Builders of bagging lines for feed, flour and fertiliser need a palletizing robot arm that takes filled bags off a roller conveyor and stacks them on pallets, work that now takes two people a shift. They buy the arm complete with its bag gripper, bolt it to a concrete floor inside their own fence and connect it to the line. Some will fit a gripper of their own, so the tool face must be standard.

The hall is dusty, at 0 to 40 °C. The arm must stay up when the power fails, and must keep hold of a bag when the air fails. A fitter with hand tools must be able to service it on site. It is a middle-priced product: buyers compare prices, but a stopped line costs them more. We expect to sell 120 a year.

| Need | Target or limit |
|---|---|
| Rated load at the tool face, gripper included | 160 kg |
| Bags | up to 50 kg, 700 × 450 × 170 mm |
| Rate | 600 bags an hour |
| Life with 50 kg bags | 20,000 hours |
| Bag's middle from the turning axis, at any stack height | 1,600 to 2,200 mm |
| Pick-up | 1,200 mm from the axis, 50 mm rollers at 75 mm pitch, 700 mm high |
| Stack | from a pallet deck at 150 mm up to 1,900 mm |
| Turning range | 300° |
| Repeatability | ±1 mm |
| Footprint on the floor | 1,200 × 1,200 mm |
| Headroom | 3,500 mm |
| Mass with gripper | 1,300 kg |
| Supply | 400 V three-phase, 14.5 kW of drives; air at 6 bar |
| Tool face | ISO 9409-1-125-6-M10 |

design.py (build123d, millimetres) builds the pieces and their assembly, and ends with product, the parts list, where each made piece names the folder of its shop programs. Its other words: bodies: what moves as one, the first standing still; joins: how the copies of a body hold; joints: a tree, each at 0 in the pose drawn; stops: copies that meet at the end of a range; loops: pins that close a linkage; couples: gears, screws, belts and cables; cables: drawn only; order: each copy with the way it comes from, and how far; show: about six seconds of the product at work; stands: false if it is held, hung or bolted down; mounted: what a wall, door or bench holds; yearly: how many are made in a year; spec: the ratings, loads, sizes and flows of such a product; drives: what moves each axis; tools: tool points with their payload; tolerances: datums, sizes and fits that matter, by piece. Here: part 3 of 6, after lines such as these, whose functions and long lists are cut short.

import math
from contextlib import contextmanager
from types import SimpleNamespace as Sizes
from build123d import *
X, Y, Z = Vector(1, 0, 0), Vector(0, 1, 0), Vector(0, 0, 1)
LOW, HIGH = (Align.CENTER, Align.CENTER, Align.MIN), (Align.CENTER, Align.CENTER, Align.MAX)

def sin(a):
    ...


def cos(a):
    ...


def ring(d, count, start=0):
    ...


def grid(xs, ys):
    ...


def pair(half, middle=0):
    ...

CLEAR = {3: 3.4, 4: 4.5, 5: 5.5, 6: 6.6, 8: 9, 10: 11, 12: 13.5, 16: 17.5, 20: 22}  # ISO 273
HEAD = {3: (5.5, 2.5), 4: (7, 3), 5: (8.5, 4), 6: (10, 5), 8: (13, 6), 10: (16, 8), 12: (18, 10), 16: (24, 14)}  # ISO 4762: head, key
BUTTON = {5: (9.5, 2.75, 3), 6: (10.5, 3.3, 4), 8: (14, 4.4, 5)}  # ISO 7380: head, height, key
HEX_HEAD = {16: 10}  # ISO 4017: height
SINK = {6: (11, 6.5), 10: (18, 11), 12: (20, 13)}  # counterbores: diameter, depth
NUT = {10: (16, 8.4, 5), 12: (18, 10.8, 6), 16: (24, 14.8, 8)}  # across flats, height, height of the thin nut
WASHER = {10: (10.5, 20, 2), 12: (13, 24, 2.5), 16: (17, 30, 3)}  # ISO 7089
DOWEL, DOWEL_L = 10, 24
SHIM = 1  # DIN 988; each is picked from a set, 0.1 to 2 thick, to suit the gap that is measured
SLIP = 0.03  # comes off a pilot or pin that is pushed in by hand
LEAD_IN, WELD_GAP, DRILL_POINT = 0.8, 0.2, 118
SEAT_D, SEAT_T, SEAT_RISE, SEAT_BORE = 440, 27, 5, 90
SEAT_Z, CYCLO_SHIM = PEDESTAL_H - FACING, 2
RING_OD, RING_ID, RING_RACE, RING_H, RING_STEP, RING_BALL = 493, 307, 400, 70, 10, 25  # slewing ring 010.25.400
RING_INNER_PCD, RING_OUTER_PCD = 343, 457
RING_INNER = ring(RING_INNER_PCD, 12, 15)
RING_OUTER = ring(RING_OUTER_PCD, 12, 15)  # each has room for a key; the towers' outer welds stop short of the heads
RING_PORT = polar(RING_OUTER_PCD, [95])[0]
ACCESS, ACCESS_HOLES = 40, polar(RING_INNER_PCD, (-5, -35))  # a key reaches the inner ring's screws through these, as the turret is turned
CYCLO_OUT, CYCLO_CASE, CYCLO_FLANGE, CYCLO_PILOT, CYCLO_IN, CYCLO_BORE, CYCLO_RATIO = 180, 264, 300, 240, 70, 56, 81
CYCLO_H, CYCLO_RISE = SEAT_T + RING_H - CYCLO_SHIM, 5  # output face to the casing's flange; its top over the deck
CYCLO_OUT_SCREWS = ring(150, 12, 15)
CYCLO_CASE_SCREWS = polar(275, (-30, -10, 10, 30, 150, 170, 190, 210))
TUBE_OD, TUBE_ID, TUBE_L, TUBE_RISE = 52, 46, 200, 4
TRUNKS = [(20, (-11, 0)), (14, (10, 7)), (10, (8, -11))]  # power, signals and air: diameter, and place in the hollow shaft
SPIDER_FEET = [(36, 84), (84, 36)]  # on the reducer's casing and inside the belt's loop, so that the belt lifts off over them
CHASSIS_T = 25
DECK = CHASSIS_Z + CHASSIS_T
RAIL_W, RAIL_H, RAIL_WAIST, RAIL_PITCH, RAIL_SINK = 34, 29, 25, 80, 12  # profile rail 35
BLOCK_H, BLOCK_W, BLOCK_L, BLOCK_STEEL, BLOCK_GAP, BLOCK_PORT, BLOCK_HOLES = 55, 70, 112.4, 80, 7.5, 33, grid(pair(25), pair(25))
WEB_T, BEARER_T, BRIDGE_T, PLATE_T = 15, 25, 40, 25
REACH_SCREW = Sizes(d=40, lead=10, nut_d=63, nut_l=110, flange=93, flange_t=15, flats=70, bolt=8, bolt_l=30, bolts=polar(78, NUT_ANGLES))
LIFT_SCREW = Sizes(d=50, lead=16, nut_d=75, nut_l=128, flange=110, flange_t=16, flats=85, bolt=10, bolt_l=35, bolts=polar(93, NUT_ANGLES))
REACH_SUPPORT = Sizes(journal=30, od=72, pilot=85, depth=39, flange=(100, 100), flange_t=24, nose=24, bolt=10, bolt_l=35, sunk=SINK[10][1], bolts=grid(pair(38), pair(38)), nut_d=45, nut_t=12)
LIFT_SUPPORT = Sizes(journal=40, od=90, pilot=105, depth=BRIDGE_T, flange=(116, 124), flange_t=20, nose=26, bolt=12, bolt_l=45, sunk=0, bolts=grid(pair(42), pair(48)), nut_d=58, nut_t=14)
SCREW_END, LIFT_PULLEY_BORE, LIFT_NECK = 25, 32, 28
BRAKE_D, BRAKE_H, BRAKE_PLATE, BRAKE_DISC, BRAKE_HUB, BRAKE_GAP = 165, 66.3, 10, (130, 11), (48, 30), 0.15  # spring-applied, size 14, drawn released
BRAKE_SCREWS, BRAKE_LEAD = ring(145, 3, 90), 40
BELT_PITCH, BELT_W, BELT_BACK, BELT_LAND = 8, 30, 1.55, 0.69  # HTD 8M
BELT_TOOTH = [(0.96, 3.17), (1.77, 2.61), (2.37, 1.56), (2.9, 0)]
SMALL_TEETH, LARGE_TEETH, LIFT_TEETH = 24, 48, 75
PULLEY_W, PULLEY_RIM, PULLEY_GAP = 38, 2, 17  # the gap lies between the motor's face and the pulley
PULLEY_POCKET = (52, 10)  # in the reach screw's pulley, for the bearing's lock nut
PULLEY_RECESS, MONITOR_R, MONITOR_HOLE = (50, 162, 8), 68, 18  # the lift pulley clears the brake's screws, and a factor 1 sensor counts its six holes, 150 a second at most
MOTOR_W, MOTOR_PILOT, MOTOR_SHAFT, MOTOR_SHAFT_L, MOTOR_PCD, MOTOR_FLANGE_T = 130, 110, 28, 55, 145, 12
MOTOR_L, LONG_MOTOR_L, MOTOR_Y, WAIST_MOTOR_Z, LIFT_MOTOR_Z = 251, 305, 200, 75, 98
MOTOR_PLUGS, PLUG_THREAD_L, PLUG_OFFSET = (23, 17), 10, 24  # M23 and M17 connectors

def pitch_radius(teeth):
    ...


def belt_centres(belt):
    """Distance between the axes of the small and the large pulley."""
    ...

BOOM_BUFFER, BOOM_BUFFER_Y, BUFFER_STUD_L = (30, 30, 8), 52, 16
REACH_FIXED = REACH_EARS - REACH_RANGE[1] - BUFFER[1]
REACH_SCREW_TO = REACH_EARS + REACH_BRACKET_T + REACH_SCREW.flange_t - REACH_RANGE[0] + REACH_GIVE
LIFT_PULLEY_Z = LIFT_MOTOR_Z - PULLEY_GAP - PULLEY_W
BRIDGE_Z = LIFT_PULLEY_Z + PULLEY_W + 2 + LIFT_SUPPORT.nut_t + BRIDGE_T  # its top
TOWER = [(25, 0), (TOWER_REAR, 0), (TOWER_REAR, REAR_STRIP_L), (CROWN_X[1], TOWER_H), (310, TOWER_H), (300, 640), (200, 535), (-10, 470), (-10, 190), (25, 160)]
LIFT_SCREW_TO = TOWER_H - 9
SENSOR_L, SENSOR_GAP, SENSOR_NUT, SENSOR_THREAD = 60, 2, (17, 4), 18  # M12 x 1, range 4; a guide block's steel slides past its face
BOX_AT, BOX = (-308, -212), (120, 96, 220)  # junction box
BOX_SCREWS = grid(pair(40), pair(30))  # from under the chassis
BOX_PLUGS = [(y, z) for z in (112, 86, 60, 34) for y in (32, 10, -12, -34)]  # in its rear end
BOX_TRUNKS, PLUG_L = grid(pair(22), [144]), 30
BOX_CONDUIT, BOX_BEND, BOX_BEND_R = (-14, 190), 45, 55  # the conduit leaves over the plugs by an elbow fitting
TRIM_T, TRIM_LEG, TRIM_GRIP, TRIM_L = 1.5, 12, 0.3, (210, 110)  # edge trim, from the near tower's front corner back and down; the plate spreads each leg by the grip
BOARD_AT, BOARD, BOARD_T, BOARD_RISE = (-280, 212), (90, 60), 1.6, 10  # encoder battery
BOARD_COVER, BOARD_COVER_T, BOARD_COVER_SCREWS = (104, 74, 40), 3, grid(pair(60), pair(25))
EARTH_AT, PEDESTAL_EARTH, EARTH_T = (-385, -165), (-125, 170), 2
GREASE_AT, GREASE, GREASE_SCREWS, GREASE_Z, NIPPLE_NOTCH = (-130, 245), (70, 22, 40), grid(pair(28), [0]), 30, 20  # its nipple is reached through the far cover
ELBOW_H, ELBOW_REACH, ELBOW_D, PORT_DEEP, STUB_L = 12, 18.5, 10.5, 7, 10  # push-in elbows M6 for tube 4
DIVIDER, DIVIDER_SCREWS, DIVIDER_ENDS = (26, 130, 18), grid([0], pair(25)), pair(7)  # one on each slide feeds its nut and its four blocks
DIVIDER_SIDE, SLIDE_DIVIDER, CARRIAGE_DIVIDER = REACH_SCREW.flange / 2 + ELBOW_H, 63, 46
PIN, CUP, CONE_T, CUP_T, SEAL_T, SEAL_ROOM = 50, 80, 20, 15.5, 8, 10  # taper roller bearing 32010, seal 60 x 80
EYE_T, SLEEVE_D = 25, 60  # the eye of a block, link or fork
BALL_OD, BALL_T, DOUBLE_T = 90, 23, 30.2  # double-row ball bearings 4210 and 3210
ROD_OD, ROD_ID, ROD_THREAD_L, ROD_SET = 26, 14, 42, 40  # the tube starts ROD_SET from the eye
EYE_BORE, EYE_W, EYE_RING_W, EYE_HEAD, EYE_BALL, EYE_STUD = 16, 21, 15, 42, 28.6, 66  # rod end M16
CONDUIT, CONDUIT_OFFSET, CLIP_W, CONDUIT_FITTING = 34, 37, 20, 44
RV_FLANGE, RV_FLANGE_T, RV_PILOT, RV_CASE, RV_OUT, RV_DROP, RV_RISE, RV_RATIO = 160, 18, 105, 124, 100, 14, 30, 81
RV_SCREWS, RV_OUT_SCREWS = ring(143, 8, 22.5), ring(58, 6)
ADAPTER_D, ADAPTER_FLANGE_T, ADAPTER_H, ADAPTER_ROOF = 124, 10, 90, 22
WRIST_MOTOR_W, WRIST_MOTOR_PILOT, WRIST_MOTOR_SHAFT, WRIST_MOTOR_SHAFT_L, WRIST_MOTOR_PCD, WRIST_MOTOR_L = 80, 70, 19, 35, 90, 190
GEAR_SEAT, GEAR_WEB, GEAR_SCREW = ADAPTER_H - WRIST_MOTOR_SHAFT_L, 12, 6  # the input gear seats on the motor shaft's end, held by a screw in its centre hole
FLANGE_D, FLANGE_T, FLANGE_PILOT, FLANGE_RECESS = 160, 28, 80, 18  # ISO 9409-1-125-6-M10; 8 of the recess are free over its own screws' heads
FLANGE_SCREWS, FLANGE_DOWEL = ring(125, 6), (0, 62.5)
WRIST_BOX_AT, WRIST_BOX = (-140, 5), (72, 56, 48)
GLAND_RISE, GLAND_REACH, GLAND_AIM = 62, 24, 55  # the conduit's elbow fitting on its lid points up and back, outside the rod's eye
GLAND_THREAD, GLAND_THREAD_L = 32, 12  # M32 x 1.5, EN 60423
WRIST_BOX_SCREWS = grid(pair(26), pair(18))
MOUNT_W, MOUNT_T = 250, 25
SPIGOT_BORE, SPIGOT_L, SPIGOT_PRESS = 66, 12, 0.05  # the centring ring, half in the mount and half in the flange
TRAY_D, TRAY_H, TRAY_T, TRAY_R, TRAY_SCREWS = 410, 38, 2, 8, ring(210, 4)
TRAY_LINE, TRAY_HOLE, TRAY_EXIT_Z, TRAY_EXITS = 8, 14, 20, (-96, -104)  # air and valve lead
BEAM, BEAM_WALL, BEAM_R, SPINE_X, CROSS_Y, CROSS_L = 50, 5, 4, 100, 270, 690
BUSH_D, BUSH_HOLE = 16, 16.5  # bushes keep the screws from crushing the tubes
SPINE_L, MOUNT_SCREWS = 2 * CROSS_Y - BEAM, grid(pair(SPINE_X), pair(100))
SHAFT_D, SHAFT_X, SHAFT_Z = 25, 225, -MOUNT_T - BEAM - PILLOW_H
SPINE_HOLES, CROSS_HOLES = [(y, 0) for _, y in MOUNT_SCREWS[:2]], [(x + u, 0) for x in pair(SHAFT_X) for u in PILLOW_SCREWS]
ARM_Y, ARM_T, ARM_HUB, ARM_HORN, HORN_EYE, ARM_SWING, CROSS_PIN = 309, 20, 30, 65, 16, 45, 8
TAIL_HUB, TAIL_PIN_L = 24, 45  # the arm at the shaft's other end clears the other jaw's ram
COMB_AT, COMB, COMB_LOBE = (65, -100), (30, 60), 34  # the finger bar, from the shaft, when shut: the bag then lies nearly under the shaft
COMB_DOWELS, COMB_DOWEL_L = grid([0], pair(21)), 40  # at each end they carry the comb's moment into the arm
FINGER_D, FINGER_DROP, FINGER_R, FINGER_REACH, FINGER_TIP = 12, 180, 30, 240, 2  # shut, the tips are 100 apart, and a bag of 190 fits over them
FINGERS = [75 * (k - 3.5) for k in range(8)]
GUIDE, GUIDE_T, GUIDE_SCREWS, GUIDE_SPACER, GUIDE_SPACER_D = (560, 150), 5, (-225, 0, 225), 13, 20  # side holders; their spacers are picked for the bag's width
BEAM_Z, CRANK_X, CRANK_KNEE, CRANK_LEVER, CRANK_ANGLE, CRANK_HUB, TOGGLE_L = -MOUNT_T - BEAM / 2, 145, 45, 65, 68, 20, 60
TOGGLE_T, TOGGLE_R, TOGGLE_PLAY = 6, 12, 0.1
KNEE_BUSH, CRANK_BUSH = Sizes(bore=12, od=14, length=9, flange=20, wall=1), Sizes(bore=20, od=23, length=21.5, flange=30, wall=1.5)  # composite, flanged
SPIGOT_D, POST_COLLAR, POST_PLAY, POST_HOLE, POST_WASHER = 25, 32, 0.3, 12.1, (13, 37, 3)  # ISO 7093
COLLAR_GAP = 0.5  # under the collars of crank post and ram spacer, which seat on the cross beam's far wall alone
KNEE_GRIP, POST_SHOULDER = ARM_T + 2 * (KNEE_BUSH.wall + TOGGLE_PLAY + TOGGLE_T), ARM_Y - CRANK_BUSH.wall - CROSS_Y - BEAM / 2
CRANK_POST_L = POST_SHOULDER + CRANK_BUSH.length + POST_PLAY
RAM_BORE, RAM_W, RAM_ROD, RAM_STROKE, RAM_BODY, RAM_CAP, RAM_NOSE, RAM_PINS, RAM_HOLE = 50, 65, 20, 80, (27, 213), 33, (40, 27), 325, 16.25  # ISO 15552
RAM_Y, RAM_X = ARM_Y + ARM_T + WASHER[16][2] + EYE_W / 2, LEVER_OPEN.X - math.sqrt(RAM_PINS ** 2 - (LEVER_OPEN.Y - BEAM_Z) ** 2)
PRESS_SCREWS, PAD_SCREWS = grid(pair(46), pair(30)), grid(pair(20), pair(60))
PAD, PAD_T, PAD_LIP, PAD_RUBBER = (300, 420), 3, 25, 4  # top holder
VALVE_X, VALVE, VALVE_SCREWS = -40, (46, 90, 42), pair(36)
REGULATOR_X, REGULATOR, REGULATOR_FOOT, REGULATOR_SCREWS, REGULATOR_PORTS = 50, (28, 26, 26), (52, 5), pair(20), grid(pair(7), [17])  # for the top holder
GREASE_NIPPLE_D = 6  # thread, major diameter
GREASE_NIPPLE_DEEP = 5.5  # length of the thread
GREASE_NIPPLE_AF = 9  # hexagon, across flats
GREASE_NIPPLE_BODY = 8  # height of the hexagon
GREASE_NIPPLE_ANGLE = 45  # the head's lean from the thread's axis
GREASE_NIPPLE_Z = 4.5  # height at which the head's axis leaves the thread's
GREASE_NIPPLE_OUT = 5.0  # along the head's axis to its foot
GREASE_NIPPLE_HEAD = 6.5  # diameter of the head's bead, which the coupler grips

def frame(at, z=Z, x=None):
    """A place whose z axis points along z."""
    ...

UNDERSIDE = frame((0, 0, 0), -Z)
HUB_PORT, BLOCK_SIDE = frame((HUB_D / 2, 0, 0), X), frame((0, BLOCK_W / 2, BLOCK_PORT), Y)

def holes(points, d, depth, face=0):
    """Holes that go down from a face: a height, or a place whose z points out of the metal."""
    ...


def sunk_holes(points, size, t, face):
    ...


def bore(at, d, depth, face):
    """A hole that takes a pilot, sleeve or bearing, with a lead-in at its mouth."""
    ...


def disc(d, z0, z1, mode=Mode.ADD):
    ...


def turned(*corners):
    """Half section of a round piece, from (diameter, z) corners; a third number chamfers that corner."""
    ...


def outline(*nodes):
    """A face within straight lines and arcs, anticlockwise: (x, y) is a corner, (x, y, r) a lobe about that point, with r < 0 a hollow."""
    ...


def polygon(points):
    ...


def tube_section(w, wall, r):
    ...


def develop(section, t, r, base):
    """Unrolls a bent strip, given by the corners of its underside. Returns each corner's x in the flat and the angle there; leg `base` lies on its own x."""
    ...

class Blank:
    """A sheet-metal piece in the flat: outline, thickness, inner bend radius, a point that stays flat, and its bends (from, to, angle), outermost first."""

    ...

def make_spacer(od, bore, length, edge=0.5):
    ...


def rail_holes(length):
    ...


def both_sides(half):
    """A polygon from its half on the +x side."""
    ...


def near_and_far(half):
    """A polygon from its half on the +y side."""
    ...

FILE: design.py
# ================================================================ gripper
def make_gripper_mount():
    with BuildPart() as mount:
        with BuildSketch():
            RectangleRounded(MOUNT_W, MOUNT_W, 15)
        extrude(amount=MOUNT_T)
        bore((0, 0), FLANGE_PILOT - SLIP - SPIGOT_PRESS, SPIGOT_L / 2, MOUNT_T)
        sunk_holes(MOUNT_SCREWS, 10, MOUNT_T, MOUNT_T)
        sunk_holes(FLANGE_SCREWS, 10, MOUNT_T, UNDERSIDE)
        holes([FLANGE_DOWEL], DOWEL, MOUNT_T, MOUNT_T)
        holes(PRESS_SCREWS, 8, MOUNT_T, MOUNT_T)
        holes(TRAY_SCREWS, 5, 11, MOUNT_T)
    return mount.part


def make_centring_ring():  # the mount's spigot in the flange's recess
    return make_spacer(FLANGE_PILOT - SLIP, SPIGOT_BORE, SPIGOT_L, LEAD_IN)


def tray_exits():
    return [frame((TRAY_D / 2 * cos(a), TRAY_D / 2 * sin(a), TRAY_EXIT_Z), (cos(a), sin(a), 0), Z) for a in TRAY_EXITS]


def make_cable_tray():
    """The air tube and the valve lead lie in it as a spiral, which winds in and out as the wrist turns."""
    with BuildPart() as tray:
        with BuildSketch(Plane.XZ):
            for inset, mode in ((0, Mode.ADD), (TRAY_T, Mode.SUBTRACT)):
                with Locations((0, inset)):
                    RectangleRounded(TRAY_D - 2 * inset, 2 * TRAY_H, TRAY_R + TRAY_T - inset, align=(Align.CENTER, Align.MIN), mode=mode)
            with Locations((FLANGE_D / 2 + 1, 0)):
                Rectangle(TRAY_D, TRAY_H, align=Align.MIN, mode=Mode.INTERSECT)
        revolve(axis=Axis.Z)
        holes(TRAY_SCREWS, CLEAR[5], TRAY_T, TRAY_T)
        for wall in tray_exits():
            holes([(0, 0)], TRAY_HOLE, 2 * TRAY_T, wall)
    return tray.part


def make_beam(length):
    with BuildPart() as beam:
        extrude(Plane.YZ * tube_section(BEAM, BEAM_WALL, BEAM_R + BEAM_WALL), amount=length / 2, both=True)
    return beam.part


def make_spine():
    with BuildPart() as spine:
        add(make_beam(SPINE_L))
        holes(SPINE_HOLES, CLEAR[10], BEAM_WALL, BEAM / 2)
        holes(SPINE_HOLES, BUSH_HOLE, BEAM_WALL, frame((0, 0, -BEAM / 2), -Z))
    return spine.part


def make_cross_beam():
    with BuildPart() as beam:
        add(make_beam(CROSS_L))
        holes(CROSS_HOLES, BUSH_HOLE, BEAM_WALL, BEAM / 2)
        holes(CROSS_HOLES, CLEAR[10], BEAM_WALL, frame((0, 0, -BEAM / 2), -Z))
        holes([(VALVE_X + x, 0) for x in VALVE_SCREWS] + [(REGULATOR_X + x, 0) for x in REGULATOR_SCREWS], 5, BEAM_WALL, BEAM / 2)
        for x, screw in ((RAM_X, RAM_HOLE), (CRANK_X, POST_HOLE)):
            for d, depth in ((screw, BEAM), (SPIGOT_D, BEAM_WALL)):
                holes([(x, 0)], d, depth, frame((0, -BEAM / 2, 0), -Y))
    return beam.part


def make_beam_bush():
    with BuildPart() as bush:
        Cylinder(BUSH_D / 2, BEAM - BEAM_WALL, align=LOW)
        Hole(CLEAR[10] / 2)
    return bush.part


def make_finger_shaft():
    half = ARM_Y + ARM_T
    with BuildPart() as shaft:
        disc(SHAFT_D, -half, half)
        holes(grid(pair(ARM_Y + ARM_T / 2), [0]), CROSS_PIN, SHAFT_D, frame((SHAFT_D / 2, 0, 0), X, Z))
    return shaft.part


def horn_eye():
    return ARM_HORN * sin(ARM_SWING / 2), ARM_HORN * cos(ARM_SWING / 2)


def make_arm(hub, *horn):
    """Drawn shut: x points away from the bag."""
    with BuildPart() as arm:
        extrude(outline((0, 0, hub), (*COMB_AT, COMB_LOBE), *horn), amount=ARM_T)
        holes([(0, 0)], SHAFT_D, ARM_T, ARM_T)
        holes([COMB_AT], CLEAR[12], ARM_T, ARM_T)
        holes(COMB_DOWELS, DOWEL, ARM_T, Pos(*COMB_AT, ARM_T))
        holes([(0, 0)], CROSS_PIN, 4 * ARM_HUB, frame((2 * ARM_HUB, 0, ARM_T / 2), X))
    return arm.part


def make_swing_arm():
    """At the ram's end of the shaft."""
    with BuildPart() as arm:
        add(make_arm(ARM_HUB, (ARM_HUB + 50, 5, -45), (*horn_eye(), HORN_EYE)))
        holes([horn_eye()], KNEE_BUSH.od, ARM_T, ARM_T)
    return arm.part


def make_tail_arm():
    """At the other end, under the other jaw's ram."""
    return make_arm(TAIL_HUB)


def crank_lever():
    return CRANK_LEVER * cos(CRANK_ANGLE), -CRANK_LEVER * sin(CRANK_ANGLE)


def make_toggle_crank():
    """Its knee lies on x"""
    with BuildPart() as crank:
        extrude(outline((0, 0, CRANK_HUB), (*crank_lever(), HORN_EYE), (CRANK_KNEE, 0, HORN_EYE)), amount=ARM_T)
        bore((0, 0), CRANK_BUSH.od, ARM_T, UNDERSIDE)
        holes([(CRANK_KNEE, 0)], KNEE_BUSH.od, ARM_T, ARM_T)
        holes([crank_lever()], 16, ARM_T, ARM_T)
    return crank.part


def make_toggle_link():
    with BuildPart() as link:
        with BuildSketch():
            SlotCenterPoint((TOGGLE_L / 2, 0), (0, 0), 2 * TOGGLE_R)
        extrude(amount=TOGGLE_T)
        holes([(0, 0), (TOGGLE_L, 0)], KNEE_BUSH.bore, TOGGLE_T, TOGGLE_T)
    return link.part


def make_crank_post():
    """Its spigot is guided in the cross beam's near wall and stands on the far one; the collar stays clear"""
    spigot, journal = BEAM_WALL - BEAM, CRANK_BUSH.bore - SLIP
    with BuildPart() as post:
        revolve(turned((POST_HOLE, spigot), (SPIGOT_D - SLIP, spigot, 0.5), (SPIGOT_D - SLIP, COLLAR_GAP), (POST_COLLAR, COLLAR_GAP, 0.5), (POST_COLLAR, POST_SHOULDER, 0.5), (journal, POST_SHOULDER),
                       (journal, CRANK_POST_L, 0.5), (POST_HOLE, CRANK_POST_L)), Axis.Z)
    return post.part


def make_finger_bar():
    w, h = COMB
    with BuildPart() as bar:
        Box(w, h, 2 * ARM_Y)
        holes(grid([0], FINGERS), FINGER_D + 0.1, h, frame((0, h / 2, 0), Y))
        holes(grid([0], FINGERS), 8, w / 2, frame((w / 2, 0, 0), X))
        holes(grid([0], GUIDE_SCREWS), 6, 15, frame((-w / 2, 0, 0), -X))
        for way in (1, -1):
            holes([(0, 0)], 12, 27, frame((0, 0, way * ARM_Y), Z * way))
            holes(COMB_DOWELS, DOWEL, COMB_DOWEL_L - ARM_T + 2, frame((0, 0, way * ARM_Y), Z * way))
    return bar.part


def make_finger():
    with BuildPart() as finger:
        with BuildLine() as path:
            FilletPolyline((0, COMB[1] / 2), (0, -FINGER_DROP), (-FINGER_REACH, -FINGER_DROP), radius=FINGER_R)
        with BuildSketch(Plane(origin=(0, COMB[1] / 2, 0), z_dir=-Y)):
            Circle(FINGER_D / 2)
        sweep(path=path.line)
        chamfer([e for f in finger.faces().filter_by(GeomType.PLANE) for e in f.edges()], FINGER_TIP)
    return finger.part


def make_side_holder():
    with BuildPart() as holder:
        with BuildSketch():
            with Locations((0, 15 - GUIDE[1] / 2)):
                RectangleRounded(*GUIDE, 12)
        extrude(amount=GUIDE_T)
        holes(grid(GUIDE_SCREWS, [0]), CLEAR[6], GUIDE_T, GUIDE_T)
    return holder.part


def make_holder_spacer():
    with BuildPart() as spacer:
        revolve(turned((CLEAR[6], 0), (GUIDE_SPACER_D, 0, 0.5), (GUIDE_SPACER_D, GUIDE_SPACER, 0.5), (CLEAR[6], GUIDE_SPACER)), Axis.Z)
    return spacer.part


def top_holder_blank():
    half = PAD[1] / 2
    xs, angles = develop([(-half - PAD_LIP, PAD_LIP), (-half, 0), (half, 0), (half + PAD_LIP, PAD_LIP)], PAD_T, 4, 1)
    with BuildSketch() as flat:
        RectangleRounded(2 * xs[-1], PAD[0], 10)
        with Locations(*[(y, x) for x, y in PAD_SCREWS]):
            Circle(CLEAR[6] / 2, mode=Mode.SUBTRACT)
    return Blank(flat.sketch, PAD_T, 4, (0, 0), [((xs[k], -PAD[0] / 2), (xs[k], PAD[0] / 2), angles[k]) for k in (1, 2)])


def make_top_holder():
    with BuildPart() as holder:
        add(top_holder_blank().folded())
    return holder.part


def make_holder_facing():
    """Grips the bag lengthwise in a swing"""
    with BuildPart() as facing:
        with BuildSketch():
            RectangleRounded(PAD[0] - 10, PAD[1] - 10, 10)
            with Locations(*PAD_SCREWS):
                Circle(BUTTON[6][0] / 2 + 1.5, mode=Mode.SUBTRACT)
        extrude(amount=PAD_RUBBER)
    return facing.part


def make_ram_spacer():
    """Its spigot is guided in the cross beam's near wall and stands on the far one; the collar stays clear"""
    length, spigot = RAM_Y - EYE_W / 2 - CROSS_Y - BEAM / 2, BEAM_WALL - BEAM
    with BuildPart() as spacer:
        revolve(turned((RAM_HOLE, spigot), (SPIGOT_D - 0.1, spigot, 0.5), (SPIGOT_D - 0.1, COLLAR_GAP), (POST_COLLAR, COLLAR_GAP, 0.5), (POST_COLLAR, length, 5), (RAM_HOLE, length)), Axis.Z)
    return spacer.part


# ================================================================ bought parts
def socket(key, top, depth):
    with BuildSketch(Plane.XY.offset(top)) as hexagon:
        RegularPolygon(key / 2, 6, major_radius=False)
    extrude(hexagon.sketch.moved(Pos(0, 0, -depth)), amount=depth, mode=Mode.SUBTRACT)


def make_cap_screw(d, length):
    head, key = HEAD[d]
    with BuildPart() as screw:
        revolve(turned((0, -length), (d, -length, min(0.6, d / 8)), (d, 0), (head, 0), (head, d, d / 10), (0, d)), Axis.Z)
        socket(key, d, 0.55 * d)
    return screw.part


def make_button_screw(d, length):
    head, height, key = BUTTON[d]
    with BuildPart() as screw:
        revolve(turned((0, -length), (d, -length, 0.6), (d, 0), (head, 0), (head, 0.15 * height), (0.88 * head, 0.45 * height), (0.5 * head, height), (0, height)), Axis.Z)
        socket(key, height, 0.6 * height)
    return screw.part


def make_set_screw(d, length):
    with BuildPart() as screw:
        revolve(turned((0, -length), (d, -length, d / 8), (d, 0, d / 12), (0, 0)), Axis.Z)
        socket(d / 2, 0, 0.4 * d)
    return screw.part


def make_nut(d, height, collar=0, flats=None):
    flats = flats or NUT[d][0]
    with BuildPart() as nut:
        with BuildSketch():
            RegularPolygon(flats / 2, 6, major_radius=False)
        extrude(amount=height)
        revolve(turned((0, 0), (flats, 0), (1.2 * flats, 0.08 * flats), (1.2 * flats, height - 0.08 * flats), (flats, height), (0, height)), Axis.Z, mode=Mode.INTERSECT)
        if collar:
            revolve(turned((0, height), (0.94 * flats, height), (0.8 * flats, height + collar), (0, height + collar)), Axis.Z)
        holes([(0, 0)], d, height + collar, height + collar)
    return nut.part


def make_hex_screw(d, length):
    with BuildPart() as screw:
        add(make_nut(d, HEX_HEAD[d]))
        revolve(turned((0, -length), (d, -length, 0.6), (d, HEX_HEAD[d]), (0, HEX_HEAD[d])), Axis.Z)
    return screw.part


def make_lock_nut(d):
    return make_nut(d, NUT[d][1], NUT[d][1] / 3)


def make_ring(bore, od, z0, z1):
    with BuildPart() as part:
        revolve(turned((bore, z0), (od, z0), (od, z1), (bore, z1)), Axis.Z)
    return part.part


def make_washer(d):
    return make_ring(*WASHER[d][:2], 0, WASHER[d][2])


def make_shim(bore, od):
    return make_ring(bore, od, 0, SHIM)


def make_o_ring(bore, cord):
    with BuildPart() as seal:
        Torus((bore + cord) / 2, cord / 2)
    return seal.part


def make_grease_nipple_nipple():
    lean = math.radians(GREASE_NIPPLE_ANGLE)
    along = (math.sin(lean), 0, math.cos(lean))
    with BuildPart() as nipple:
        Cylinder(GREASE_NIPPLE_D / 2, GREASE_NIPPLE_DEEP, align=(Align.CENTER, Align.CENTER, Align.MAX))
        chamfer(nipple.edges().group_by(Axis.Z)[0], 0.6)
        with BuildSketch():
            RegularPolygon(GREASE_NIPPLE_AF / 2, 6, major_radius=False, rotation=30)  # a flat faces +x
        extrude(amount=GREASE_NIPPLE_BODY)
        with BuildSketch(Plane(origin=(0, 0, GREASE_NIPPLE_Z), x_dir=(along[2], 0, -along[0]), z_dir=(0, -1, 0))):  # half the head
            f = GREASE_NIPPLE_OUT
            Polygon((0, 0), (3, 0), (3, f), (2.45, f + 1.4), (2.45, f + 2.8), (GREASE_NIPPLE_HEAD / 2, f + 3.8), (GREASE_NIPPLE_HEAD / 2, f + 4.9), (1.6, f + 7.5), (0, f + 7.5), align=None)
        revolve(axis=Axis((0, 0, GREASE_NIPPLE_Z), along))
        with Locations(Plane(origin=(0, 0, GREASE_NIPPLE_Z), x_dir=(along[2], 0, -along[0]), z_dir=along).offset(GREASE_NIPPLE_OUT + 7.5)):
            Cylinder(1, 1, mode=Mode.SUBTRACT)
            with Locations((0, 0, -0.9)):
                Sphere(0.9)  # the ball that closes it
        with Locations((0, 0, -GREASE_NIPPLE_DEEP)):
            Cylinder(1.25, GREASE_NIPPLE_DEEP + GREASE_NIPPLE_Z, align=(Align.CENTER, Align.CENTER, Align.MIN), mode=Mode.SUBTRACT)
    return nipple.part


def make_cable_grommet():
    """Grips the three lines where they leave the hollow shaft, so that they twist below it and not at their plugs."""
    with BuildPart() as grommet:
        revolve(turned((0, -20), (TUBE_ID + 0.6, -20, 1), (TUBE_ID + 0.6, 0), (TUBE_OD, 0), (TUBE_OD, 2, 1), (0, 2)), Axis.Z)
        for d, at in TRUNKS:
            holes([at], d, 22, 2)
    return grommet.part


def make_tray_grommet():
    """Grips a line where it leaves the tray."""
    with BuildPart() as grommet:
        revolve(turned((TRAY_LINE, -6), (1.03 * TRAY_HOLE, -6, 1), (1.03 * TRAY_HOLE, 0), (TRAY_HOLE + 5, 0), (TRAY_HOLE + 5, 2, 1), (TRAY_LINE, 2)), Axis.Z)
    return grommet.part


def make_hole_plug():
    with BuildPart() as plug:
        revolve(turned((0, 0), (ACCESS - 2, 0), (ACCESS - 2, -6), (1.025 * ACCESS, -6, 0.8), (1.025 * ACCESS, 0), (ACCESS + 6, 0), (ACCESS + 6, 2, 1), (0, 2)), Axis.Z)
    return plug.part


def make_grease_elbow():
    """Its push-in mouth looks along x."""
    with BuildPart() as elbow:
        with BuildSketch():
            RegularPolygon(5, 6, major_radius=False)
        extrude(amount=4)
        revolve(turned((0, -5), (6, -5, 0.6), (6, 4), (ELBOW_D - 1, 4), (ELBOW_D - 1, ELBOW_H + 6, 2), (0, ELBOW_H + 6)), Axis.Z)
        with Locations(frame((0, 0, ELBOW_H), X)):
            Cylinder(ELBOW_D / 2 - 1, ELBOW_REACH, align=LOW)
        disc(2.5, -5, ELBOW_H, Mode.SUBTRACT)
        holes([(0, 0)], 2.4, ELBOW_REACH, frame((ELBOW_REACH, 0, ELBOW_H), X))
    return elbow.part


def make_dowel(d, length):
    with BuildPart() as dowel:
        revolve(turned((0, 0), (d, 0, d / 10), (d, length, d / 10), (0, length)), Axis.Z)
    return dowel.part


def make_slewing_inner():
    top = RING_H - RING_STEP
    with BuildPart() as inner:
        revolve(turned((RING_ID, 0, 1), (RING_RACE - 1, 0, 1), (RING_RACE - 1, top, 1), (RING_ID, top, 1)), Axis.Z)
        with Locations((0, 0, RING_H / 2)):
            Torus(RING_RACE / 2, RING_BALL / 2)  # the row of balls
        holes(RING_INNER, CLEAR[16], top, top)
        holes(RING_INNER, 26, 17, top)
    return inner.part


def make_slewing_outer():
    with BuildPart() as outer:
        revolve(turned((RING_RACE - 0.6, RING_STEP), (RING_OD, RING_STEP, 2), (RING_OD, RING_H, 2), (RING_RACE - 0.6, RING_H)), Axis.Z)
        with Locations((0, 0, RING_H / 2)):
            Torus(RING_RACE / 2, RING_BALL / 2 + 0.15, mode=Mode.SUBTRACT)
        holes(RING_OUTER, 16, 30, RING_H)
        holes([RING_PORT], 6, RING_H / 2 + 3, RING_H)  # grease port, and its way in to the race
        holes([(0, 0)], 4, (RING_OUTER_PCD - RING_RACE) / 2, frame((*RING_PORT, RING_H / 2), (*RING_PORT, 0), Z))
    return outer.part


def make_waist_reducer_output():
    with BuildPart() as output:
        revolve(turned((CYCLO_IN - 10, -6), (SEAT_BORE - 0.05, -6, 1), (SEAT_BORE - 0.05, 0), (CYCLO_OUT, 0, 1), (CYCLO_OUT, 25), (CYCLO_OUT + 16, 25), (CYCLO_OUT + 16, 70),
                       (CYCLO_IN + 16, 70), (CYCLO_IN + 16, 10), (CYCLO_IN - 10, 10)), Axis.Z)
        holes(CYCLO_OUT_SCREWS, 12, 22, UNDERSIDE)
    return output.part


def make_waist_reducer_casing():
    top = DECK + CYCLO_RISE - SEAT_Z
    with BuildPart() as casing:
        revolve(turned((CYCLO_OUT + 0.2, 8), (CYCLO_CASE, 8, 2), (CYCLO_CASE, CYCLO_H - 22), (CYCLO_FLANGE, CYCLO_H - 22, 1), (CYCLO_FLANGE, CYCLO_H, 1), (CYCLO_PILOT - 0.06, CYCLO_H),
                       (CYCLO_PILOT - 0.06, top, 2), (CYCLO_IN + 0.2, top), (CYCLO_IN + 0.2, 70.1), (CYCLO_OUT + 16.2, 70.1), (CYCLO_OUT + 16.2, 24.9), (CYCLO_OUT + 0.2, 24.9)), Axis.Z)
        holes(CYCLO_CASE_SCREWS, 12, 22, CYCLO_H)
        holes(SPIDER_FEET, 8, 20, top)
    return casing.part


def make_waist_reducer_input():
    top = DECK + WAIST_MOTOR_Z - PULLEY_GAP - SEAT_Z
    with BuildPart() as shaft:
        revolve(turned((CYCLO_BORE, 10.1), (CYCLO_IN + 15.8, 10.1), (CYCLO_IN + 15.8, 70), (CYCLO_IN, 70), (CYCLO_IN, top, 1), (CYCLO_BORE, top)), Axis.Z)
        key(CYCLO_IN, top - PULLEY_W + 3, top - 3)
    return shaft.part


def key(d, z0, z1, play=0, mode=Mode.ADD):
    """A parallel key, or its way, toward +x."""
    width = 6 if d < 22 else 8 if d <= 30 else 10
    with Locations((d / 2, 0, z0)):
        Box(6 + 4 * play, width + play, z1 - z0, align=LOW, mode=mode)


def make_motor_stator(w, length, pilot, pcd, screw, shaft, plugs):
    """Flange, stator, brake and encoder cap; the shaft points to -z."""
    cap = length - 0.35 * w
    with BuildPart() as stator:
        with BuildSketch():
            RectangleRounded(w, w, 0.06 * w)
        extrude(amount=MOTOR_FLANGE_T)
        with BuildSketch(Plane.XY.offset(MOTOR_FLANGE_T)) as body:
            Rectangle(w - 2, w - 2)
            chamfer(body.vertices(), 0.2 * w)
            with Locations(*ring(pcd, 4, 45)):
                Circle(HEAD[screw][0] / 2 + 3, mode=Mode.SUBTRACT)
        extrude(amount=cap - MOTOR_FLANGE_T)
        revolve(turned((0, cap), (0.85 * w, cap), (0.85 * w, length, 4), (0, length)), Axis.Z)
        disc(pilot - 0.04, -4, 0)
        for place, d, thread in plugs:
            with Locations(place):
                Cylinder(d / 2, 24, align=HIGH)
            if thread:
                holes([(0, 0)], thread, PLUG_THREAD_L + 2, place)
        revolve(turned((0, -4), (shaft + 0.1, -4), (shaft + 0.1, 29.9), (0.55 * w + 1, 29.9), (0.55 * w + 1, cap - 49.9), (shaft + 0.1, cap - 49.9), (shaft + 0.1, cap - 9), (0, cap - 9)), Axis.Z, mode=Mode.SUBTRACT)
        holes(ring(pcd, 4, 45), CLEAR[screw], MOTOR_FLANGE_T, MOTOR_FLANGE_T)
    return stator.part


def make_motor_rotor(w, length, shaft, shaft_length, end_thread=0):
    cap = length - 0.35 * w
    with BuildPart() as rotor:
        revolve(turned((0, -shaft_length), (shaft, -shaft_length, 1), (shaft, 30), (0.55 * w, 30), (0.55 * w, cap - 50), (shaft, cap - 50), (shaft, cap - 10), (0, cap - 10)), Axis.Z)
        key(shaft, 5 - shaft_length, -PULLEY_GAP - 2)
        if end_thread:
            holes([(0, 0)], end_thread, 19, frame((0, 0, -shaft_length), -Z))
    return rotor.part


def motor_plugs(length):
    """Power with brake, and encoder, on the motor's -x side: the height of each."""
    return length - 75, length - 24


def motor_sockets(length, offset):
    return [frame((-MOTOR_W / 2, offset, z), -X) for z in motor_plugs(length)]


def make_motor_plug(d):
    with BuildPart() as plug:
        revolve(turned((0, -PLUG_THREAD_L), (d, -PLUG_THREAD_L, 0.8), (d, 0), (d + 5, 0, 0.5), (d + 5, 14, 0.5), (d, 14), (d - 3, PLUG_L, 1.5), (0, PLUG_L)), Axis.Z)
    return plug.part


def make_slide_motor_stator(length, offset):
    plugs = [(place, d + 8, d) for place, d in zip(motor_sockets(length, offset), MOTOR_PLUGS)]
    return make_motor_stator(MOTOR_W, length, MOTOR_PILOT, MOTOR_PCD, 8, MOTOR_SHAFT, plugs)


def make_wrist_motor_stator():
    plugs = [(Pos(x, 0, WRIST_MOTOR_L + 16), 18, 0) for x in pair(14)]
    return make_motor_stator(WRIST_MOTOR_W, WRIST_MOTOR_L, WRIST_MOTOR_PILOT, WRIST_MOTOR_PCD, 6, WRIST_MOTOR_SHAFT, plugs)


def toothed_wheel(teeth, bore, rims):
    """With a keyway, and a flange at each of the given heights; returns the radius of its tips."""
    tip = pitch_radius(teeth) - BELT_LAND - 0.04
    groove = [(tip + 0.3, 3.2), (tip - 1.6, 2.6), (tip - 2.7, 1.95), (tip - 3.35, 1.05)]
    with BuildSketch() as section:
        Circle(tip)
        with PolarLocations(0, teeth):
            add(near_and_far(groove), mode=Mode.SUBTRACT)
    extrude(section.sketch, amount=PULLEY_W)
    for z in rims:
        disc(2 * tip + 9, z, z + PULLEY_RIM)
    disc(bore, 0, PULLEY_W, Mode.SUBTRACT)
    key(bore, 0, PULLEY_W, 0.04, Mode.SUBTRACT)
    return tip


def make_pulley(teeth, bore, rims):
    with BuildPart() as pulley:
        tip = toothed_wheel(teeth, bore, rims)
        holes([(0, 0)], 6, tip, pulley_screw(2 * tip))
    return pulley.part


def make_large_pulley():
    with BuildPart() as pulley:
        add(make_pulley(LARGE_TEETH, SCREW_END, []))
        holes([(0, 0)], *PULLEY_POCKET, PULLEY_W)
    return pulley.part


def make_lift_pulley():
    inner, outer, depth = PULLEY_RECESS
    with BuildPart() as pulley:
        toothed_wheel(LIFT_TEETH, LIFT_PULLEY_BORE, [0])
        revolve(turned((inner, 0), (outer, 0), (outer, depth), (inner, depth)), Axis.Z, mode=Mode.SUBTRACT)
        holes(ring(2 * MONITOR_R, 6), MONITOR_HOLE, PULLEY_W, PULLEY_W)
    return pulley.part


def pulley_screw(d):
    return frame((0, d / 2, PULLEY_W / 2), Y)


def belt_run(belt):
    """Centres, the slant of the straight runs in radians, and their length."""
    centres = belt_centres(belt)
    slant = math.asin((pitch_radius(SMALL_TEETH) - pitch_radius(belt[1])) / centres)
    return centres, slant, centres * math.cos(slant)


def make_belt(size):
    """Round the small pulley at the origin and the large one on the x axis."""
    (centres, a, run), r1, r2 = belt_run(size), pitch_radius(SMALL_TEETH), pitch_radius(size[1])
    wrap = r2 * (math.pi - 2 * a)

    def point(s, h):
        if s < run:
            return (r1 + h) * math.sin(a) + s * math.cos(a), (r1 + h) * math.cos(a) - s * math.sin(a)
        if s < run + wrap:
            t = math.pi / 2 - a - (s - run) / r2
            return centres + (r2 + h) * math.cos(t), (r2 + h) * math.sin(t)
        s -= run + wrap
        if s < run:
            return centres + (r2 + h) * math.sin(a) - s * math.cos(a), -(r2 + h) * math.cos(a) - s * math.sin(a)
        t = a - math.pi / 2 - (s - run) / r1
        return (r1 + h) * math.cos(t), (r1 + h) * math.sin(t)

    tooth = [(-u, v) for u, v in reversed(BELT_TOOTH)] + BELT_TOOTH
    with BuildPart() as belt:
        with BuildSketch():
            add(outline((0, 0, r1 + BELT_BACK), (centres, 0, r2 + BELT_BACK)))
            add(polygon([point((k + 0.5) * BELT_PITCH + u, -BELT_LAND - v) for k in range(size[0]) for u, v in tooth][::-1]), mode=Mode.SUBTRACT)
        extrude(amount=BELT_W / 2, both=True)
    return belt.part


# Along each screw, from the face that its bearing's flange stands on
REACH_END, REACH_SCREW_L = -BEARER_T - PULLEY_GAP - PULLEY_W, REACH_SCREW_TO - REACH_FIXED
REACH_SEAT = REACH_END + PULLEY_W - PULLEY_POCKET[1]
LIFT_SEAT, LIFT_SCREW_L = LIFT_PULLEY_Z + PULLEY_W - BRIDGE_Z, LIFT_SCREW_TO - BRIDGE_Z
LIFT_THREAD = LIFT_SEAT - PULLEY_W - REACH_SUPPORT.nut_t - 2, LIFT_SEAT - PULLEY_W + 1  # for the nut that clamps the pulley

BRAKE_SEAT, LIFT_END = -BRIDGE_Z - CHASSIS_T + BRAKE_HUB[1], -BRIDGE_Z - CHASSIS_T + 1


def make_reach_ball_screw():
    """Its rear end is free: it is short, and the nut guides it."""
    end, journal, nose, d = REACH_END, REACH_SUPPORT.journal, REACH_SUPPORT.nose, REACH_SCREW.d
    with BuildPart() as screw:
        revolve(turned((0, end), (SCREW_END, end, 1), (SCREW_END, REACH_SEAT), (journal, REACH_SEAT, 1), (journal, nose), (d, nose, 1), (d, REACH_SCREW_L, 2), (0, REACH_SCREW_L)), Axis.Z)
        key(SCREW_END - 2.5, end + 3, REACH_SEAT - 3)
    return screw.part


def make_lift_ball_screw():
    """In tension, and guided by its nut. Under the bearing come the pulley, its nut, and the brake's hub."""
    (low, high), journal, nose, d, thread = LIFT_THREAD, LIFT_SUPPORT.journal, LIFT_SUPPORT.nose, LIFT_SCREW.d, REACH_SUPPORT.journal
    with BuildPart() as screw:
        revolve(turned((0, LIFT_END), (SCREW_END, LIFT_END, 1), (SCREW_END, BRAKE_SEAT), (LIFT_NECK, BRAKE_SEAT), (LIFT_NECK, low), (thread, low, 0.8), (thread, high), (LIFT_PULLEY_BORE, high, 0.8),
                       (LIFT_PULLEY_BORE, LIFT_SEAT), (journal, LIFT_SEAT, 1), (journal, nose), (d, nose, 1), (d, LIFT_SCREW_L, 2), (0, LIFT_SCREW_L)), Axis.Z)
        key(LIFT_PULLEY_BORE - 1, high + 3, LIFT_SEAT - 3)
        key(SCREW_END - 2.5, LIFT_END + 2, BRAKE_SEAT - 2)
        holes([(0, 0)], 8, 19, frame((0, 0, LIFT_END), -Z))
    return screw.part


def nut_port(screw):
    """The reach nut is greased from its near side, the lift nut from behind; x is the way that the elbow looks."""
    z = -screw.flange_t / 2
    return frame((screw.flange / 2, 0, z), X, Y) if screw is REACH_SCREW else frame((0, -screw.flats / 2, z), -Y, X)


def make_ball_nut(screw):
    with BuildPart() as nut:
        with BuildSketch(Plane.XY.offset(-screw.flange_t)):
            Circle(screw.flange / 2)
            Rectangle(screw.flange, screw.flats, mode=Mode.INTERSECT)
        extrude(amount=screw.flange_t)
        revolve(turned((0, 0), (screw.nut_d - SLIP, 0), (screw.nut_d - SLIP, screw.nut_l - screw.flange_t, 1), (0, screw.nut_l - screw.flange_t)), Axis.Z)
        disc(screw.d, -screw.flange_t, screw.nut_l, Mode.SUBTRACT)
        holes(screw.bolts, CLEAR[screw.bolt], screw.flange_t)
        holes([(0, 0)], 6, PORT_DEEP, nut_port(screw))
        holes([(0, 0)], 3, screw.flats / 2, nut_port(screw))
    return nut.part


def support_rings(unit, play):
    """The corners of the turning rings, outside their bore."""
    collar, race, low, high = unit.nut_d + 4 * play, (unit.journal + unit.od) / 2 + 5 + 4 * play, 5 - unit.depth - play, unit.flange_t - 5 + play
    return (collar, -unit.depth), (collar, low), (race, low), (race, high), (collar, high), (collar, unit.nose)


def make_fixed_support(unit):
    with BuildPart() as housing:
        with BuildSketch():
            RectangleRounded(*unit.flange, 10)
        extrude(amount=unit.flange_t)
        revolve(turned((0, 1 - unit.depth), (unit.pilot - SLIP, 1 - unit.depth, 1), (unit.pilot - SLIP, 0), (0, 0)), Axis.Z)
        revolve(turned((0, -unit.depth), *support_rings(unit, 0.05), (0, unit.nose)), Axis.Z, mode=Mode.SUBTRACT)
        holes(unit.bolts, CLEAR[unit.bolt], unit.flange_t, unit.flange_t)
        if unit.sunk:
            holes(unit.bolts, *SINK[unit.bolt], unit.flange_t)
    return housing.part


def make_fixed_support_rings(unit):
    with BuildPart() as rings:
        revolve(turned((unit.journal, -unit.depth), *support_rings(unit, 0), (unit.journal, unit.nose)), Axis.Z)
    return rings.part


def make_bearing_nut(unit):
    with BuildPart() as nut:
        revolve(turned((unit.journal, 0), (unit.nut_d, 0, 1), (unit.nut_d, unit.nut_t, 1), (unit.journal, unit.nut_t)), Axis.Z)
        with PolarLocations(unit.nut_d / 2, 4):
            Box(4, 5, unit.nut_t, align=LOW, mode=Mode.SUBTRACT)
    return nut.part


def make_screw_brake():
    """Friction plate, three sleeves, and the body with armature, springs and coil."""
    body = BRAKE_PLATE + BRAKE_DISC[1] + 2 * BRAKE_GAP
    with BuildPart() as brake:
        disc(BRAKE_D, 0, BRAKE_PLATE)
        with Locations(*BRAKE_SCREWS):
            Cylinder(6.5, body, align=LOW)
        revolve(turned((0, body), (BRAKE_D, body), (BRAKE_D, BRAKE_H, 2), (0, BRAKE_H)), Axis.Z)
        disc(BRAKE_HUB[0] + 1, 0, BRAKE_H, Mode.SUBTRACT)
        holes(BRAKE_SCREWS, 8.4, BRAKE_H, BRAKE_H)
    return brake.part


def make_screw_brake_rotor():
    (d, length), (disc_d, t) = BRAKE_HUB, BRAKE_DISC
    with BuildPart() as rotor:
        revolve(turned((SCREW_END, 0), (d, 0, 1), (d, length, 1), (SCREW_END, length, 0.5)), Axis.Z)
        revolve(turned((d, BRAKE_PLATE + BRAKE_GAP), (disc_d, BRAKE_PLATE + BRAKE_GAP), (disc_d, BRAKE_PLATE + BRAKE_GAP + t), (d, BRAKE_PLATE + BRAKE_GAP + t)), Axis.Z)
        key(SCREW_END, 0, length, 0.04, Mode.SUBTRACT)
    return rotor.part


def rail_section(play):
    w, n, h = RAIL_W / 2 + play, RAIL_WAIST / 2 + play, RAIL_H
    half = [(w, -play), (w, 0.45 * h), (n, 0.58 * h), (n, 0.68 * h), (w, 0.8 * h), (w, 0.95 * h + play), (w - 0.05 * h, h + play)]
    return Plane.YZ * both_sides(half)


def make_rail(length):
    with BuildPart() as rail:
        extrude(rail_section(0), amount=length / 2, both=True)
        holes(rail_holes(length), CLEAR[8], RAIL_H, RAIL_H)
        holes(rail_holes(length), 14, RAIL_SINK, RAIL_H)
    return rail.part


def make_guide_block():
    with BuildPart() as block:
        with Locations((0, 0, BLOCK_GAP)):
            Box(BLOCK_STEEL, BLOCK_W, BLOCK_H - BLOCK_GAP, align=LOW)
            Box(BLOCK_L, BLOCK_W - 2, BLOCK_H - BLOCK_GAP - 2.5, align=LOW)  # end caps with double wipers and scrapers
        extrude(rail_section(0.15), amount=BLOCK_L, both=True, mode=Mode.SUBTRACT)
        holes(BLOCK_HOLES, 8, 12, BLOCK_H)
        holes([(0, 0)], 6, PORT_DEEP, BLOCK_SIDE)
    return block.part


def make_buffer(d, length, thread):
    with BuildPart() as buffer:
        revolve(turned((0, -BUFFER_STUD_L), (thread, -BUFFER_STUD_L, 0.6), (thread, 0), (d, 0), (d, length, 2), (0, length)), Axis.Z)
    return buffer.part


def make_limit_switch():
    """Inductive; its face is at the origin."""
    with BuildPart() as switch:
        revolve(turned((0, -SENSOR_L), (9, -SENSOR_L), (9, 8 - SENSOR_L), (12, 8 - SENSOR_L), (12, 0, 0.6), (0, 0)), Axis.Z)
    return switch.part


def make_cup():
    with BuildPart() as cup:
        revolve(turned((CUP - 12, 0), (CUP, 0, 1), (CUP, CUP_T, 0.3), (CUP - 4, CUP_T)), Axis.Z)
    return cup.part


def make_cone():
    """With its rollers and cage as one body."""
    track = lambda z: CUP - 12.08 + 8 * z / CUP_T
    with BuildPart() as cone:
        revolve(turned((PIN, 0.2), (PIN + 8, 0.2), (PIN + 8, 2), (track(2), 2), (track(CUP_T), CUP_T), (PIN + 14, CONE_T - 3), (PIN + 14, CONE_T), (PIN, CONE_T, 1)), Axis.Z)
    return cone.part


def make_pivot_seal():
    with BuildPart() as seal:
        revolve(turned((CUP - 4, 0), (CUP, 0, 0.6), (CUP, SEAL_T), (SLEEVE_D + 1, SEAL_T), (SLEEVE_D + 2, 5), (SLEEVE_D - SLIP, 2), (SLEEVE_D + 5, 0.8), (SLEEVE_D + 6, SEAL_T - 2), (CUP - 4, SEAL_T - 2)), Axis.Z)
    return seal.part


def make_ball_inner(width):
    with BuildPart() as inner:
        revolve(turned((PIN, 0, 1), (PIN + 12, 0), (PIN + 12, 4), (PIN + 22, 4), (PIN + 22, width - 4), (PIN + 12, width - 4), (PIN + 12, width), (PIN, width, 1)), Axis.Z)
    return inner.part


def make_ball_outer(width):
    with BuildPart() as outer:
        revolve(turned((BALL_OD - 12, 0), (BALL_OD, 0, 1), (BALL_OD, width, 1), (BALL_OD - 12, width), (BALL_OD - 12, width - 1), (PIN + 12.1, width - 1), (PIN + 12.1, width - 3.95),
                       (PIN + 22.1, width - 3.95), (PIN + 22.1, 3.95), (PIN + 12.1, 3.95), (PIN + 12.1, 1), (BALL_OD - 12, 1)), Axis.Z)
    return outer.part


def make_rod_end():
    """The ball's bore lies along y, the stud along -z."""
    with BuildPart() as body:
        Cylinder(EYE_HEAD / 2, EYE_RING_W, rotation=(90, 0, 0))
        revolve(turned((0, -EYE_STUD), (16, -EYE_STUD, 1.4), (16, -26), (EYE_RING_W - 1, -17), (0, -17)), Axis.Z)
        Sphere(EYE_BALL / 2 + 0.03, mode=Mode.SUBTRACT)
    return body.part


def make_eye_ball(d, width, bore):
    with BuildPart() as ball:
        with BuildSketch():
            Circle(d / 2)
            with Locations((bore / 2, 0)):
                Rectangle(d, width, align=(Align.MIN, Align.CENTER), mode=Mode.INTERSECT)
        revolve(axis=Axis.Y)
    return ball.part


def make_conduit_clip():
    with BuildPart() as clip:
        with BuildSketch():
            Circle(ROD_OD / 2 + 4)
            with Locations((CONDUIT_OFFSET, 0)):
                Circle(CONDUIT / 2 + 4)
            Rectangle(CONDUIT_OFFSET, 14, align=(Align.MIN, Align.CENTER))
            Circle(ROD_OD / 2, mode=Mode.SUBTRACT)
            with Locations((CONDUIT_OFFSET, 0)):
                Circle(CONDUIT / 2, mode=Mode.SUBTRACT)
                Rectangle(CONDUIT, 3, align=(Align.MIN, Align.CENTER), mode=Mode.SUBTRACT)
            Rectangle(ROD_OD, 3, align=(Align.MAX, Align.CENTER), mode=Mode.SUBTRACT)
        extrude(amount=CLIP_W / 2, both=True)
    return clip.part


def make_edge_trim():
    """Keeps the conduit's foot loop from chafing on the tower; its legs are notched at the corner"""
    back, corner, below = (Vector(p) for p in TOWER[6:9])
    start, end = (corner + (p - corner).normalized() * length for p, length in zip((back, below), TRIM_L))
    gap = WEB_T - 2 * TRIM_GRIP
    with BuildPart() as trim:
        with BuildLine():
            Polyline(start, corner, end)
        with BuildSketch(Plane(origin=start, x_dir=Z, z_dir=corner - start)):
            with Locations((WEB_T / 2, -TRIM_LEG)):
                Rectangle(gap + 2 * TRIM_T, TRIM_LEG + TRIM_T, align=(Align.CENTER, Align.MIN))
                Rectangle(gap, TRIM_LEG, align=(Align.CENTER, Align.MIN), mode=Mode.SUBTRACT)
        sweep(transition=Transition.RIGHT)
    return trim.part


def make_wrist_reducer_casing():
    with BuildPart() as casing:
        revolve(turned((RV_OUT + 0.2, -RV_FLANGE_T - 8), (RV_CASE, -RV_FLANGE_T - 8, 1), (RV_CASE, -RV_FLANGE_T), (RV_FLANGE, -RV_FLANGE_T, 1), (RV_FLANGE, 0, 0.5), (RV_PILOT - 0.04, 0), (RV_PILOT - 0.04, RV_RISE, 1),
                       (70, RV_RISE), (70, RV_RISE - 4), (90.2, RV_RISE - 4), (90.2, -5.9), (RV_OUT + 12.2, -5.9), (RV_OUT + 12.2, -16.1), (RV_OUT + 0.2, -16.1)), Axis.Z)
        holes(RV_SCREWS, CLEAR[8], RV_FLANGE_T)
    return casing.part


def make_wrist_reducer_output():
    face = -RV_FLANGE_T - RV_DROP
    with BuildPart() as output:
        revolve(turned((0, face - 6), (29.97, face - 6, 1), (29.97, face), (RV_OUT, face, 1), (RV_OUT, -16), (RV_OUT + 12, -16), (RV_OUT + 12, -6), (90, -6), (90, RV_RISE - 4.1), (30.2, RV_RISE - 4.1), (30.2, 0), (0, 0)), Axis.Z)
        holes(RV_OUT_SCREWS, 10, 18, frame((0, 0, face), -Z))
    return output.part


def make_wrist_input_gear():
    """Comes loose with the reducer, and slides onto the motor's keyed shaft by hand."""
    with BuildPart() as gear:
        revolve(turned((0, 1), (30, 1, 1), (30, ADAPTER_H - 8), (WRIST_MOTOR_SHAFT + SLIP, ADAPTER_H - 8, 0.5), (WRIST_MOTOR_SHAFT + SLIP, GEAR_SEAT), (0, GEAR_SEAT)), Axis.Z)
        key(WRIST_MOTOR_SHAFT, GEAR_SEAT, ADAPTER_H, 0.04, Mode.SUBTRACT)
        holes([(0, 0)], CLEAR[GEAR_SCREW], GEAR_SEAT, UNDERSIDE)
        holes([(0, 0)], SINK[GEAR_SCREW][0], GEAR_SEAT - GEAR_WEB, UNDERSIDE)
    return gear.part


def box_gland():
    """The mouth of the junction box's elbow fitting; z points out of it."""
    y, z = BOX_CONDUIT
    return frame((BOX[0] / 2 + BOX_BEND_R * sin(BOX_BEND), y, z + BOX_BEND_R * (1 - cos(BOX_BEND))), (cos(BOX_BEND), 0, sin(BOX_BEND)))


def make_junction_box():
    length, width, height = BOX
    with BuildPart() as box:
        with BuildSketch():
            RectangleRounded(length, width, 8)
        extrude(amount=height)
        with Locations(*[frame((length / 2, y, z), X) for y, z in BOX_PLUGS]):
            Cylinder(9, PLUG_L, align=LOW)
        with BuildSketch(Plane.YZ.offset(length / 2)):
            with Locations(BOX_CONDUIT):
                Circle(CONDUIT_FITTING / 2)
        revolve(axis=Axis((length / 2, 0, BOX_CONDUIT[1] + BOX_BEND_R), -Y), revolution_arc=BOX_BEND)
        with Locations(*[frame((length / 2, y, z), X) for y, z in BOX_TRUNKS]):
            Cylinder(17, PLUG_L, align=LOW)
        with Locations((0, 0, 16)):
            Box(length - 8, width - 8, height - 20, align=LOW, mode=Mode.SUBTRACT)
        holes(BOX_SCREWS, 6, 13, UNDERSIDE)
    return box.part


def make_earth_lug():
    with BuildPart() as lug:
        extrude(outline((0, 0, 6), (18, 0, 3)), amount=EARTH_T)
        with Locations((12, 0, 0)):
            Box(12, 6, 5, align=(Align.MIN, Align.CENTER, Align.MIN))
        holes([(0, 0)], 6.4, EARTH_T, EARTH_T)
    return lug.part


def make_grease_manifold():
    length, width, height = GREASE
    with BuildPart() as manifold:
        Box(length, width, height, align=LOW)
        with Locations(frame((0, width / 2, GREASE_Z), Y)):  # nipple
            Cylinder(4.5, 6, align=LOW)
            Cylinder(2.5, 11, align=LOW)
            with Locations((0, 0, 11)):
                Sphere(3.25)
        with Locations(*[frame((x, -width / 2, GREASE_Z), -Y) for x in (-16, 0, 16)]):
            Cylinder(5, STUB_L, align=LOW)
        holes(GREASE_SCREWS, CLEAR[6], height, height)
    return manifold.part


def divider_stubs():
    """Two at each end, for the guide blocks; the inlet and the nut's outlet in its -x side."""
    width, length, height = DIVIDER
    return [frame((x, side * length / 2, height / 2), Y * side) for side in (-1, 1) for x in DIVIDER_ENDS] + [frame((-width / 2, y, height / 2), -X) for y in pair(DIVIDER_SIDE)]


def make_grease_divider():
    with BuildPart() as divider:
        Box(*DIVIDER, align=LOW)
        with Locations(*divider_stubs()):
            Cylinder(5, STUB_L, align=LOW)
        holes(DIVIDER_SCREWS, CLEAR[5], DIVIDER[2], DIVIDER[2])
    return divider.part


def make_battery_cover():
    """Its gasket seals on the deck; the lead leaves by a gland."""
    (length, width, height), t = BOARD_COVER, BOARD_COVER_T
    with BuildPart() as cover:
        with BuildSketch():
            RectangleRounded(length + 30, width, 6)
        extrude(amount=t)
        with BuildSketch():
            RectangleRounded(length, width, 6)
        extrude(amount=height)
        gland = frame((length / 2 + STUB_L, 0, BOARD_RISE + BOARD_T + 4), X)
        with Locations(gland):
            Cylinder(6, STUB_L, align=HIGH)
        with BuildSketch():
            RectangleRounded(length - 2 * t, width - 2 * t, 3)
        extrude(amount=height - t, mode=Mode.SUBTRACT)
        holes([(0, 0)], 4, STUB_L + t, gland)
        holes(BOARD_COVER_SCREWS, CLEAR[5], t, t)
    return cover.part


GLAND_MOUTH = frame((GLAND_REACH, 0, GLAND_RISE), X)


def make_conduit_elbow():
    """Screwed into the distributor's lid, aimed and locked"""
    top = GLAND_RISE + CONDUIT_FITTING / 2
    with BuildPart() as elbow:
        revolve(turned((0, -GLAND_THREAD_L), (GLAND_THREAD, -GLAND_THREAD_L, 1), (GLAND_THREAD, 0), (CONDUIT_FITTING, 0), (CONDUIT_FITTING, top, 1), (0, top)), Axis.Z)
        with Locations(GLAND_MOUTH):
            Cylinder(CONDUIT / 2 + 3, GLAND_REACH, align=HIGH)
    return elbow.part


def make_wrist_distributor():
    length, height, depth = WRIST_BOX
    with BuildPart() as box:
        with BuildSketch():
            RectangleRounded(length, height, 6)
        extrude(amount=depth)
        holes([(0, 0)], GLAND_THREAD, GLAND_THREAD_L + 2, depth)
        with Locations(*[frame((-length / 2, y, depth / 2 + 6), -X) for y in pair(12)], *[frame((x, -height / 2, depth / 2 + 6), -Y) for x in pair(10)]):
            Cylinder(8, 14, align=LOW)
        holes(WRIST_BOX_SCREWS, CLEAR[5], depth, depth)
        holes(WRIST_BOX_SCREWS, 10, depth - 7, depth)
    return box.part
